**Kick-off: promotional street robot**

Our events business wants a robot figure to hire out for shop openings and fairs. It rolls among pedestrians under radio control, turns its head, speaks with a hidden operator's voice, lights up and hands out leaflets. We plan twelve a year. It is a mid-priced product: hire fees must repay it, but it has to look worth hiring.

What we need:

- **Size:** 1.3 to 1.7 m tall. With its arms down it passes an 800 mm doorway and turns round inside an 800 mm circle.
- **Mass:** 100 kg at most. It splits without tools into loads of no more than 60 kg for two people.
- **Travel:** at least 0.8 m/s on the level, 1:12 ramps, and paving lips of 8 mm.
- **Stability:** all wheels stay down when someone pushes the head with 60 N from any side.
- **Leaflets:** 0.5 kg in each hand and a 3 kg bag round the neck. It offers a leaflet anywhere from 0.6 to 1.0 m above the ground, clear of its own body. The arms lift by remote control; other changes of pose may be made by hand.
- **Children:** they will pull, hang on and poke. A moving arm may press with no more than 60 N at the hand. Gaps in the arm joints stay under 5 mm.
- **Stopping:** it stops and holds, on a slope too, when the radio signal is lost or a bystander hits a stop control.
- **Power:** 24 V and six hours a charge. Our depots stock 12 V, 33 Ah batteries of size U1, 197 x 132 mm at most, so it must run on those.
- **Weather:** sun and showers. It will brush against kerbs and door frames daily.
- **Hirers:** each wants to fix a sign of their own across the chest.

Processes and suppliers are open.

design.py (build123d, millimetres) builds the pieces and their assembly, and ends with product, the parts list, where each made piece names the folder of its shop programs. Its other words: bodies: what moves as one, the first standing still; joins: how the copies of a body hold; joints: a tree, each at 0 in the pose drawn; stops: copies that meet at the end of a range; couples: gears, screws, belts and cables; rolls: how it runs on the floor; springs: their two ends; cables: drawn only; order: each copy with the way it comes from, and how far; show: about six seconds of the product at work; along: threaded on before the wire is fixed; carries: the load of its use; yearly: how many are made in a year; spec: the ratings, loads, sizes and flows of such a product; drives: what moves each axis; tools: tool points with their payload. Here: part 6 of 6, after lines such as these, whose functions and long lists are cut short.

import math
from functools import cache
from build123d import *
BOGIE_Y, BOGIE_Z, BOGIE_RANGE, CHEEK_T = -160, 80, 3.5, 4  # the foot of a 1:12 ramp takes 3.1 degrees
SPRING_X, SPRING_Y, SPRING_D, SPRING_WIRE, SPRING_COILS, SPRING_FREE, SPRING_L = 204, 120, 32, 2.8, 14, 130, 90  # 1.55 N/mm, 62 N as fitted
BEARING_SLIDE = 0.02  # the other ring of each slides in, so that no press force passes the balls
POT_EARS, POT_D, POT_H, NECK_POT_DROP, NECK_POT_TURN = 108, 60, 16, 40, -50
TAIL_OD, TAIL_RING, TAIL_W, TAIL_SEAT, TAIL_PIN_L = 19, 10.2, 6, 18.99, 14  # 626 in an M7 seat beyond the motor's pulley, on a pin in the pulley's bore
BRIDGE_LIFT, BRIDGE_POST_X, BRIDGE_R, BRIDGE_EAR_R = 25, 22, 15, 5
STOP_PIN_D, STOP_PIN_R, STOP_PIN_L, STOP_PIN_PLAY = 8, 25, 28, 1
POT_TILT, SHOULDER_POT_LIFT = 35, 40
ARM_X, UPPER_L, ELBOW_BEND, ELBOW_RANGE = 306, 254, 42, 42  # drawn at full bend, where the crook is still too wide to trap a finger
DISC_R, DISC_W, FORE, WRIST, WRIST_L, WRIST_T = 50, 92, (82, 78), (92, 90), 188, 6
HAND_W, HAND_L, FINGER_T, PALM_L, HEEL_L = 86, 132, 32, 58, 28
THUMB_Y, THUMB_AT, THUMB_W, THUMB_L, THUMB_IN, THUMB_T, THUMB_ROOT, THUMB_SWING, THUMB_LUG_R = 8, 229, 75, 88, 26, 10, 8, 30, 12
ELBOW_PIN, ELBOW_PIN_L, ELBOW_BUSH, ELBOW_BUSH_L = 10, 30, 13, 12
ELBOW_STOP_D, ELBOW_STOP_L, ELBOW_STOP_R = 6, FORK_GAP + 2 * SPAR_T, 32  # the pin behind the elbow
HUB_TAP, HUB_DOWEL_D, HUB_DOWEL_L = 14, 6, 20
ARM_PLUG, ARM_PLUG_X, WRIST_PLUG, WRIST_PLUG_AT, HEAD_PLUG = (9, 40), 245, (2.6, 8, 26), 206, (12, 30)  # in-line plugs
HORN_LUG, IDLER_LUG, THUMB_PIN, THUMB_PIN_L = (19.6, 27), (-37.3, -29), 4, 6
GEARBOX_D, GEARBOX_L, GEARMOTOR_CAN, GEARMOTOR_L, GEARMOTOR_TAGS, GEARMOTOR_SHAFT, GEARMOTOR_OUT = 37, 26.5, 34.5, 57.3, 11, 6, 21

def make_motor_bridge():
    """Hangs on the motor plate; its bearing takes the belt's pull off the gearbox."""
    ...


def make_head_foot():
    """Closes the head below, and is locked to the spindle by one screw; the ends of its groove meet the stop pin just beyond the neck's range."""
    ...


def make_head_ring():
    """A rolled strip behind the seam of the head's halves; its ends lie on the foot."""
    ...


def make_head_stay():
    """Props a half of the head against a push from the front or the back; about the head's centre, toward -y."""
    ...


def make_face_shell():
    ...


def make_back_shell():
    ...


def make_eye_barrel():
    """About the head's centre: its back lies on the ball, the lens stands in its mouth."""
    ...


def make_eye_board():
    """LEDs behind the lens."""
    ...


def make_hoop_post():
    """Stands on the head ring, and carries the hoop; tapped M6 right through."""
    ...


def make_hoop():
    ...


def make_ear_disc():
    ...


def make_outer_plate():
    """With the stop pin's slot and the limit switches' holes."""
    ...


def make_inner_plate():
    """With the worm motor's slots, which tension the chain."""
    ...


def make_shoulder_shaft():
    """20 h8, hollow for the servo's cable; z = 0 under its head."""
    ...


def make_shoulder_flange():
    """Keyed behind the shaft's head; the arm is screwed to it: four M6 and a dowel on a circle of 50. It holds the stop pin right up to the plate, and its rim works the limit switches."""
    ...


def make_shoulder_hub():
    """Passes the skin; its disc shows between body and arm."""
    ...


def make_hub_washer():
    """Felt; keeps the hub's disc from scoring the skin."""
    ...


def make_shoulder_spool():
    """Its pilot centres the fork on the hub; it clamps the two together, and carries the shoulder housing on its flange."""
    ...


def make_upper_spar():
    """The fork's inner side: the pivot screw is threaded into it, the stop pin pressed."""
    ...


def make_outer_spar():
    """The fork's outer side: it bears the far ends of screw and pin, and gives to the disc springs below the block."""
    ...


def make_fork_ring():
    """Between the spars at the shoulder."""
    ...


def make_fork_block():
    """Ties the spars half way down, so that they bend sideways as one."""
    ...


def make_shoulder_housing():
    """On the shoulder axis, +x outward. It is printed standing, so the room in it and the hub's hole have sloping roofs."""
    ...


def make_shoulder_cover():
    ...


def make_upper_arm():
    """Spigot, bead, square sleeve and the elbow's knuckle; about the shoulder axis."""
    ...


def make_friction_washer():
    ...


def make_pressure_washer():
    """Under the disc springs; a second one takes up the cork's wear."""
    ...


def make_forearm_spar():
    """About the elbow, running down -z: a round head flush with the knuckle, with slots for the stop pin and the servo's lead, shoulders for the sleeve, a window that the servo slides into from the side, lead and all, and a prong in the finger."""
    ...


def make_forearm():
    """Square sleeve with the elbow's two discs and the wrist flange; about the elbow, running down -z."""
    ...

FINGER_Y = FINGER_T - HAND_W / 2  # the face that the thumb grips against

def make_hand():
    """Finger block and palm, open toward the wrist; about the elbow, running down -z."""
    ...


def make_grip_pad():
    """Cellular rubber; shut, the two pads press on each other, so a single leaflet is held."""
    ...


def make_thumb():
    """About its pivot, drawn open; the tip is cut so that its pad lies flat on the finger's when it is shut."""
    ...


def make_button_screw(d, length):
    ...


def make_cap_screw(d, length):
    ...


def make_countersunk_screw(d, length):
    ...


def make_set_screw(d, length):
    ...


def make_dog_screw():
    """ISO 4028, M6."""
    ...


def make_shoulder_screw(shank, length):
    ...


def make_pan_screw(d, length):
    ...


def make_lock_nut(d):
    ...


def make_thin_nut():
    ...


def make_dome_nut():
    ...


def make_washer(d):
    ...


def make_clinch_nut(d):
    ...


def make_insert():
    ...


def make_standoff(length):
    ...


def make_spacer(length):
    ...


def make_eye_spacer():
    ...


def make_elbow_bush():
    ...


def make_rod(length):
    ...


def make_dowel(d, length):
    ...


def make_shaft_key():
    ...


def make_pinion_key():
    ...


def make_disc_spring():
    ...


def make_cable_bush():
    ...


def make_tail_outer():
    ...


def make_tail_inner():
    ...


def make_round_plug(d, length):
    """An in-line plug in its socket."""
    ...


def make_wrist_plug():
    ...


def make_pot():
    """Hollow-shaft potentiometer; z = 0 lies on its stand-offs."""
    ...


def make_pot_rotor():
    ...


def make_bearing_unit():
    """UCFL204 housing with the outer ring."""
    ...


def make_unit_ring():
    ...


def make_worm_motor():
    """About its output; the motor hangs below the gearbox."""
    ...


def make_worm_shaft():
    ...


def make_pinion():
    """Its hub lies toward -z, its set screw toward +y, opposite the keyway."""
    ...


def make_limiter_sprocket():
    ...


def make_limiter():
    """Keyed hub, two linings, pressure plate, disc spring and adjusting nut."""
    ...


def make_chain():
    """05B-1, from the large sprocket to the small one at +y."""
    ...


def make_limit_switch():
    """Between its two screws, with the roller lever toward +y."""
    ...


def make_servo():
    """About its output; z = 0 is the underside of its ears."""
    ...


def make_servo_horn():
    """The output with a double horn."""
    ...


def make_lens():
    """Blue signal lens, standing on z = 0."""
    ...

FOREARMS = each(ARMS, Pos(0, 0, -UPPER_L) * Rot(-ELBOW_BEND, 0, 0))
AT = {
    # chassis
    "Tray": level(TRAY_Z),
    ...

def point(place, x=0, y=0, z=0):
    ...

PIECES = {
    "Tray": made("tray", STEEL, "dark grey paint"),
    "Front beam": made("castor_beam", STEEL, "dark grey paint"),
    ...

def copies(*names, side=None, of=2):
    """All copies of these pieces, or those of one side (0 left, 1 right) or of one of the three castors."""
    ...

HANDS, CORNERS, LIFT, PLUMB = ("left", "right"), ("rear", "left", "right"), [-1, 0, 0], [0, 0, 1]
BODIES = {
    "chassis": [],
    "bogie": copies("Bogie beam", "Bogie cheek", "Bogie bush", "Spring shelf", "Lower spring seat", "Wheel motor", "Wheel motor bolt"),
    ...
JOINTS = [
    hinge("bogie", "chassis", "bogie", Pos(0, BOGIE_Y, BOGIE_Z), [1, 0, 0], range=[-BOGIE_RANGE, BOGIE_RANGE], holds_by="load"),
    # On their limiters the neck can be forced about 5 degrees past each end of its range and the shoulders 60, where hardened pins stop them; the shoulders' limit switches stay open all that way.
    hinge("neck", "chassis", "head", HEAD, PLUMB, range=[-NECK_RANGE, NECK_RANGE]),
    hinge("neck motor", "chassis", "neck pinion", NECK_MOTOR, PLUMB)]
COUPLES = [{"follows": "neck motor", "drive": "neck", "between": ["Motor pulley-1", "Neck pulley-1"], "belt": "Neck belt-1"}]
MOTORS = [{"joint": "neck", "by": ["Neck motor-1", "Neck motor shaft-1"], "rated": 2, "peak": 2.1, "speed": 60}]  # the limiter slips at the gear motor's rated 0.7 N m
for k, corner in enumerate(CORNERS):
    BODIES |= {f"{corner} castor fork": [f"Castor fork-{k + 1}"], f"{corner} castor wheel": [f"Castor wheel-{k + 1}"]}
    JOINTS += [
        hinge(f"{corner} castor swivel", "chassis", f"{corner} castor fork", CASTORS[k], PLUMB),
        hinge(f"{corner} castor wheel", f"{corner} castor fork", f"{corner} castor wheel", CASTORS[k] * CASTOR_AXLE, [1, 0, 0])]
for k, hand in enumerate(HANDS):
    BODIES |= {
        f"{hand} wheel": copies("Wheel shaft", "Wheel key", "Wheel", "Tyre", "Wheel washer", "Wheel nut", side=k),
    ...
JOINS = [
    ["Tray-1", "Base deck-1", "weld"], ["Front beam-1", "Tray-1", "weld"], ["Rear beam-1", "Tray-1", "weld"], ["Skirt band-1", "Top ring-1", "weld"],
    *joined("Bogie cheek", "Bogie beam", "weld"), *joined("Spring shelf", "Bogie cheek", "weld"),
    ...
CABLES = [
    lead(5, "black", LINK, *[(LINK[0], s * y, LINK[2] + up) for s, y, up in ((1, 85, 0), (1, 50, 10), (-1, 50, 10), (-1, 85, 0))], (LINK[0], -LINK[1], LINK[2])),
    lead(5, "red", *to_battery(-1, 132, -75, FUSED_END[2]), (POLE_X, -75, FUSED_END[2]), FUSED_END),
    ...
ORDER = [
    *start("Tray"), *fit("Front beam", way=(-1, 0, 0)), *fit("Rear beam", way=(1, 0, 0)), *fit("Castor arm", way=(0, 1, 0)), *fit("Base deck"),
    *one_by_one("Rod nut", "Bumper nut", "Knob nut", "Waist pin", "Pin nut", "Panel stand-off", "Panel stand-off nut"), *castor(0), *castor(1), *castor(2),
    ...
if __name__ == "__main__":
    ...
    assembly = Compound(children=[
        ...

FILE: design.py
        *[place * make_button_screw(4, 8) for place in AT["Motor plate screw"]],  # Motor plate screw
        *[place * make_dowel(GEARMOTOR_SHAFT - BEARING_SLIDE, TAIL_PIN_L) for place in AT["Tail pin"]],  # Tail pin
        *[place * make_spacer(BRIDGE_LIFT) for place in AT["Bridge post"]],  # Bridge post
        *[place * make_countersunk_screw(3, 8) for place in AT["Bridge post screw"]],  # Bridge post screw
        *[place * make_motor_bridge() for place in AT["Motor bridge"]],  # Motor bridge
        *[place * make_tail_outer() for place in AT["Tail bearing outer ring"]],  # Tail bearing outer ring
        *[place * make_tail_inner() for place in AT["Tail bearing inner ring"]],  # Tail bearing inner ring
        *[place * make_button_screw(3, 12) for place in AT["Bridge screw"]],  # Bridge screw
        *[place * make_standoff(NECK_POT_DROP) for place in AT["Neck pot stand-off"]],  # Neck pot stand-off
        *[place * make_pot() for place in AT["Neck pot"]],  # Neck pot
        *[place * make_pot_rotor() for place in AT["Neck pot rotor"]],  # Neck pot rotor
        *[place * make_button_screw(4, 8) for place in AT["Neck pot screw"]],  # Neck pot screw
        *[place * make_set_screw(3, 4) for place in AT["Neck pot set screw"]],  # Neck pot set screw
        *[place * make_head_foot() for place in AT["Head foot"]],  # Head foot
        *[place * make_dog_screw() for place in AT["Head lock screw"]],  # Head lock screw
        *[place * make_round_plug(*HEAD_PLUG) for place in AT["Head plug"]],  # Head plug
        *[place * make_head_ring() for place in AT["Head ring"]],  # Head ring
        *[place * make_head_stay() for place in AT["Head stay"]],  # Head stay
        *[place * make_washer(3) for place in AT["Stay washer"]],  # Stay washer
        *[place * make_button_screw(4, 10) for place in AT["Head foot screw"]],  # Head foot screw
        *[place * make_face_shell() for place in AT["Face shell"]],  # Face shell
        *[place * make_back_shell() for place in AT["Back shell"]],  # Back shell
        *[place * make_countersunk_screw(3, 8) for place in AT["Shell screw"]],  # Shell screw
        *[place * make_eye_barrel() for place in AT["Eye barrel"]],  # Eye barrel
        *[place * make_button_screw(4, 10) for place in AT["Eye barrel screw"]],  # Eye barrel screw
        *[place * make_eye_spacer() for place in AT["Eye spacer"]],  # Eye spacer
        *[place * make_eye_board() for place in AT["Eye board"]],  # Eye board
        *[place * make_button_screw(3, 10) for place in AT["Eye board screw"]],  # Eye board screw
        *[place * make_lens() for place in AT["Eye lens"]],  # Eye lens
        *[place * make_hoop_post() for place in AT["Hoop post"]],  # Hoop post
        *[place * make_button_screw(6, 16) for place in AT["Hoop post screw"]],  # Hoop post screw
        *[place * make_hoop() for place in AT["Hoop"]],  # Hoop
        *[place * make_rod(25) for place in AT["Hoop stud"]],  # Hoop stud
        *[place * make_ear_disc() for place in AT["Ear disc"]],  # Ear disc
        *[place * make_washer(6) for place in AT["Crown washer"]],  # Crown washer
        *[place * make_dome_nut() for place in AT["Dome nut"]],  # Dome nut
        *[place * make_outer_plate() for place in AT["Outer plate"]],  # Outer plate
        *[place * make_inner_plate() for place in AT["Inner plate"]],  # Inner plate
        *[place * make_clinch_nut(6) for place in AT["Outer plate nut"]],  # Outer plate nut
        *[place * make_clinch_nut(6) for place in AT["Inner plate nut"]],  # Inner plate nut
        *[place * make_button_screw(6, 16) for place in AT["Plate screw"]],  # Plate screw
        *[place * make_bearing_unit() for place in AT["Outer bearing"]],  # Outer bearing
        *[place * make_unit_ring() for place in AT["Outer bearing ring"]],  # Outer bearing ring
        *[place * make_set_screw(6, 4) for place in AT["Outer bearing set screw"]],  # Outer bearing set screw
        *[place * make_button_screw(10, 35) for place in AT["Outer bearing bolt"]],  # Outer bearing bolt
        *[place * make_washer(10) for place in AT["Outer bearing washer"]],  # Outer bearing washer
        *[place * make_lock_nut(10) for place in AT["Outer bearing nut"]],  # Outer bearing nut
        *[place * make_bearing_unit() for place in AT["Inner bearing"]],  # Inner bearing
        *[place * make_unit_ring() for place in AT["Inner bearing ring"]],  # Inner bearing ring
        *[place * make_set_screw(6, 4) for place in AT["Inner bearing set screw"]],  # Inner bearing set screw
        *[place * make_button_screw(10, 35) for place in AT["Inner bearing bolt"]],  # Inner bearing bolt
        *[place * make_washer(10) for place in AT["Inner bearing washer"]],  # Inner bearing washer
        *[place * make_lock_nut(10) for place in AT["Inner bearing nut"]],  # Inner bearing nut
        *[place * make_shoulder_shaft() for place in AT["Shoulder shaft"]],  # Shoulder shaft
        *[place * make_shaft_key() for place in AT["Flange key"]],  # Flange key
        *[place * make_shaft_key() for place in AT["Limiter key"]],  # Limiter key
        *[place * make_shoulder_flange() for place in AT["Shoulder flange"]],  # Shoulder flange
        *[place * make_set_screw(8, 16) for place in AT["Flange set screw"]],  # Flange set screw
        *[place * make_dowel(STOP_PIN_D, STOP_PIN_L) for place in AT["Stop pin"]],  # Stop pin
        *[place * make_limit_switch() for place in AT["Limit switch"]],  # Limit switch
        *[place * make_pan_screw(2, 10) for place in AT["Limit switch screw"]],  # Limit switch screw
        *[place * make_limiter() for place in AT["Torque limiter"]],  # Torque limiter
        *[place * make_limiter_sprocket() for place in AT["Limiter sprocket"]],  # Limiter sprocket
        *[place * make_set_screw(5, 6) for place in AT["Limiter set screw"]],  # Limiter set screw
        *[place * make_chain() for place in AT["Chain"]],  # Chain
        *[place * make_worm_motor() for place in AT["Shoulder motor"]],  # Shoulder motor
        *[place * make_worm_shaft() for place in AT["Shoulder motor shaft"]],  # Shoulder motor shaft
        *[place * make_button_screw(5, 10) for place in AT["Shoulder motor screw"]],  # Shoulder motor screw
        *[place * make_pinion_key() for place in AT["Pinion key"]],  # Pinion key
        *[place * make_pinion() for place in AT["Pinion"]],  # Pinion
        *[place * make_set_screw(4, 4) for place in AT["Pinion set screw"]],  # Pinion set screw
        *[place * make_standoff(SHOULDER_POT_LIFT) for place in AT["Shoulder pot stand-off"]],  # Shoulder pot stand-off
        *[place * make_pot() for place in AT["Shoulder pot"]],  # Shoulder pot
        *[place * make_pot_rotor() for place in AT["Shoulder pot rotor"]],  # Shoulder pot rotor
        *[place * make_button_screw(4, 8) for place in AT["Shoulder pot screw"]],  # Shoulder pot screw
        *[place * make_set_screw(3, 4) for place in AT["Shoulder pot set screw"]],  # Shoulder pot set screw
        *[place * make_hub_washer() for place in AT["Hub washer"]],  # Hub washer
        *[place * make_shoulder_hub() for place in AT["Shoulder hub"]],  # Shoulder hub
        *[place * make_dowel(HUB_DOWEL_D, HUB_DOWEL_L) for place in AT["Hub dowel"]],  # Hub dowel
        *[place * make_round_plug(*ARM_PLUG) for place in AT["Arm plug"]],  # Arm plug
        *[place * make_upper_spar() for place in AT["Upper spar"]],  # Upper spar
        *[place * make_outer_spar() for place in AT["Outer spar"]],  # Outer spar
        *[place * make_fork_ring() for place in AT["Fork ring"]],  # Fork ring
        *[place * make_fork_block() for place in AT["Fork block"]],  # Fork block
        *[place * make_cap_screw(6, 40) for place in AT["Fork screw"]],  # Fork screw
        *[place * make_lock_nut(6) for place in AT["Fork nut"]],  # Fork nut
        *[place * make_dowel(ELBOW_STOP_D, ELBOW_STOP_L) for place in AT["Elbow stop pin"]],  # Elbow stop pin
        *[place * make_shoulder_spool() for place in AT["Shoulder spool"]],  # Shoulder spool
        *[place * make_cable_bush() for place in AT["Cable bush"]],  # Cable bush
        *[place * make_cap_screw(4, 45) for place in AT["Hub screw"]],  # Hub screw
        *[place * make_cap_screw(6, 100) for place in AT["Arm screw"]],  # Arm screw
        *[place * make_shoulder_housing() for place in AT["Shoulder housing"]],  # Shoulder housing
        *[place * make_countersunk_screw(3, 8) for place in AT["Housing screw"]],  # Housing screw
        *[place * make_shoulder_cover() for place in AT["Shoulder cover"]],  # Shoulder cover
        *[place * make_button_screw(3, 10) for place in AT["Cover screw"]],  # Cover screw
        *[place * make_upper_arm() for place in AT["Upper arm"]],  # Upper arm
        *[place * make_pan_screw(2.9, 9.5) for place in AT["Spigot screw"]],  # Spigot screw
        *[place * make_friction_washer() for place in AT["Inner friction washer"]],  # Inner friction washer
        *[place * make_friction_washer() for place in AT["Outer friction washer"]],  # Outer friction washer
        *[place * make_pressure_washer() for place in AT["Pressure washer"]],  # Pressure washer
        *[place * make_disc_spring() for place in AT["Disc spring"]],  # Disc spring
        *[place * make_shoulder_screw(ELBOW_PIN, ELBOW_PIN_L) for place in AT["Elbow screw"]],  # Elbow screw
        *[place * make_thin_nut() for place in AT["Elbow nut"]],  # Elbow nut
        *[place * make_elbow_bush() for place in AT["Elbow bush"]],  # Elbow bush
        *[place * make_forearm_spar() for place in AT["Forearm spar"]],  # Forearm spar
        *[place * make_forearm() for place in AT["Forearm"]],  # Forearm
        *[place * make_button_screw(3, 12) for place in AT["Wrist screw"]],  # Wrist screw
        *[place * make_servo() for place in AT["Servo"]],  # Servo
        *[place * make_button_screw(4, 8) for place in AT["Servo screw"]],  # Servo screw
        *[place * make_wrist_plug() for place in AT["Wrist plug"]],  # Wrist plug
        *[place * make_hand() for place in AT["Hand"]],  # Hand
        *[place * make_grip_pad() for place in AT["Finger pad"]],  # Finger pad
        *[place * make_button_screw(3, 10) for place in AT["Finger screw"]],  # Finger screw
        *[place * make_servo_horn() for place in AT["Servo horn"]],  # Servo horn
        *[place * make_thumb() for place in AT["Thumb"]],  # Thumb
        *[place * make_grip_pad() for place in AT["Thumb pad"]],  # Thumb pad
        *[place * make_button_screw(3, 10) for place in AT["Horn screw"]],  # Horn screw
        *[place * make_insert() for place in AT["Thumb insert"]],  # Thumb insert
        *[place * make_shoulder_screw(THUMB_PIN, THUMB_PIN_L) for place in AT["Thumb pivot"]],  # Thumb pivot
    ])

product = {
    "name": "Promotional street robot",
    "yearly": 12,
    "pieces": PIECES,
    "bodies": BODIES,
    "joins": JOINS,
    "joints": JOINTS,
    "stops": [{"joint": "bogie", "at": at, "between": ["Bogie cheek-1", "Stop sleeve-1"]} for at in (-BOGIE_RANGE, BOGIE_RANGE)]
    + [{"joint": f"{hand} elbow", "at": at - ELBOW_BEND, "between": copies("Forearm spar", "Elbow stop pin", side=k)} for k, hand in enumerate(HANDS) for at in (0, ELBOW_RANGE)],
    "springs": [{"copy": copy, "from": ["bogie", point(place)], "to": ["chassis", point(place, z=SPRING_L)]} for copy, place in zip(copies("Bogie spring"), AT["Bogie spring"])],
    "couples": COUPLES,
    "drives": MOTORS,
    "tools": [{"on": f"Hand-{k + 1}", "at": point(FOREARMS[k], 0, FINGER_Y, 15 - WRIST_L - HAND_L), "payload_kg": 0.5} for k in (0, 1)],
    "rolls": {"along": [0, -1, 0], "wheels": [[f"{hand} wheel", f"Tyre-{k + 1}"] for k, hand in enumerate(HANDS)] + [[f"{corner} castor wheel", f"Castor wheel-{k + 1}"] for k, corner in enumerate(CORNERS)]},
    # Rails
    #   24 V: two gel batteries in series, a 40 A fuse on an insulated stud at the plus pole, and 6 mm2 to the battery plug, which is pulled before any work; then to the fuse holder.
    #   24 V, 25 A fuse of the holder: through the contactor (80 A) to the wheel driver, whose minus terminal takes all returns.
    #   24 V, first 10 A fuse of the holder: through the key switch to the gauge and both converters.
    #   24 V, second 10 A fuse: the charge socket; its return and its inhibit line go to the wheel driver, which stays off while the charger is plugged in.
    #   12 V, 15 A, 10.5 A at most: converter 2, in 1.5 mm2 through the waist plug (three pins a pole) to the control board. The joints' 10 A pass one contact of the stop button, in 1.5 mm2, and a 16 A relay on the control board.
    #   12 V, fused at 5 A: converter 1, in 0.5 mm2 through the waist plug (one pin a pole) to the amplifier and the voice radio.
    #   5 V, 5 A: step-down converter on the control board, behind the stop button and the relay, for both servos. The controller module's own 5 V feeds potentiometers and receiver.
    #   Every thin lead has a resettable fuse of its own on the control board: 2 A for each servo, 0.5 A for the eyes, the heart and the contactor's coil.
    # Drives
    #   Wheel motors, 24 V, and their brakes, 0.5 A: wheel driver, set to 8.5 A a channel (12 N m) and a ramp of 1 m/s2, by one lead of 4 x 2.5 mm2 each; its two pulse inputs come from the control board through the waist plug.
    #   Shoulder motors, 12 V, limited to 3 A, and neck motor, limited to 0.85 A: one DRV8871 bridge each on the control board, by the leads "left motor", "right motor" and "neck motor". A driven shoulder whose potentiometer stalls is backed off.
    #   The neck's bridge lies behind a blocking diode, with a 33 V suppressor of its own: a head that is swung by hand feeds nothing back. A 13 V suppressor guards the 12 V rail.
    #   Thumb servos, 2 A until their overload protection cuts back: sockets "left thumb" and "right thumb", in 3 x 0.5 mm2 through the hollow shoulder shaft to the arm plug, then flat through the spool and the slot in the forearm's spar to the wrist plug.
    #   Contactor coil, 12 V, 0.3 A: a MOSFET on the control board, which opens when the radio signal is lost, in series with the stop button's other contact. The brakes close with it, and the joints' relay, whose coil lies parallel to it, opens.
    # Inputs
    #   Three potentiometers: analogue inputs, sockets "left pot", "right pot", "neck pot". Four limit switches: sockets "left limits", "right limits". Receiver: socket "receiver".
    #   Potentiometers and receiver have JST PH plugs, the servos JST XH, so neither fits the other's socket; all six run ground, 5 V, signal.
    #   Microphone to the voice radio, voice radio to the amplifier, amplifier to both speakers.
    # Lamps, 12 V: heart board, 0.08 A, socket "heart"; eye boards, 0.05 A each, socket "eyes", through the hollow spindle and the head plug. One MOSFET each.
    "cables": CABLES,
    "order": ORDER,
    "show": [
        {"move": {"roll": 500}, "seconds": 1.5},
        {"light": True, "move": {"neck": -45}, "seconds": 0.8},
        {"move": {"neck": 45, "left shoulder": 50, "right shoulder": 75}, "seconds": 2.5},
        {"move": {"left thumb": -THUMB_SWING, "right thumb": THUMB_SWING}, "seconds": 0.4},
        {"move": {"neck": 0, "left shoulder": 10, "right shoulder": 35, "left thumb": 0, "roll": 0}, "seconds": 1.6}],
    "carries": [{"on": ["Collar-1"], "newtons": 30}],  # a bag of leaflets hung round the neck
    "spec": {"size": [710, 600, 1510], "grams": 90000, "volts": 24, "run_hours": 6},
}
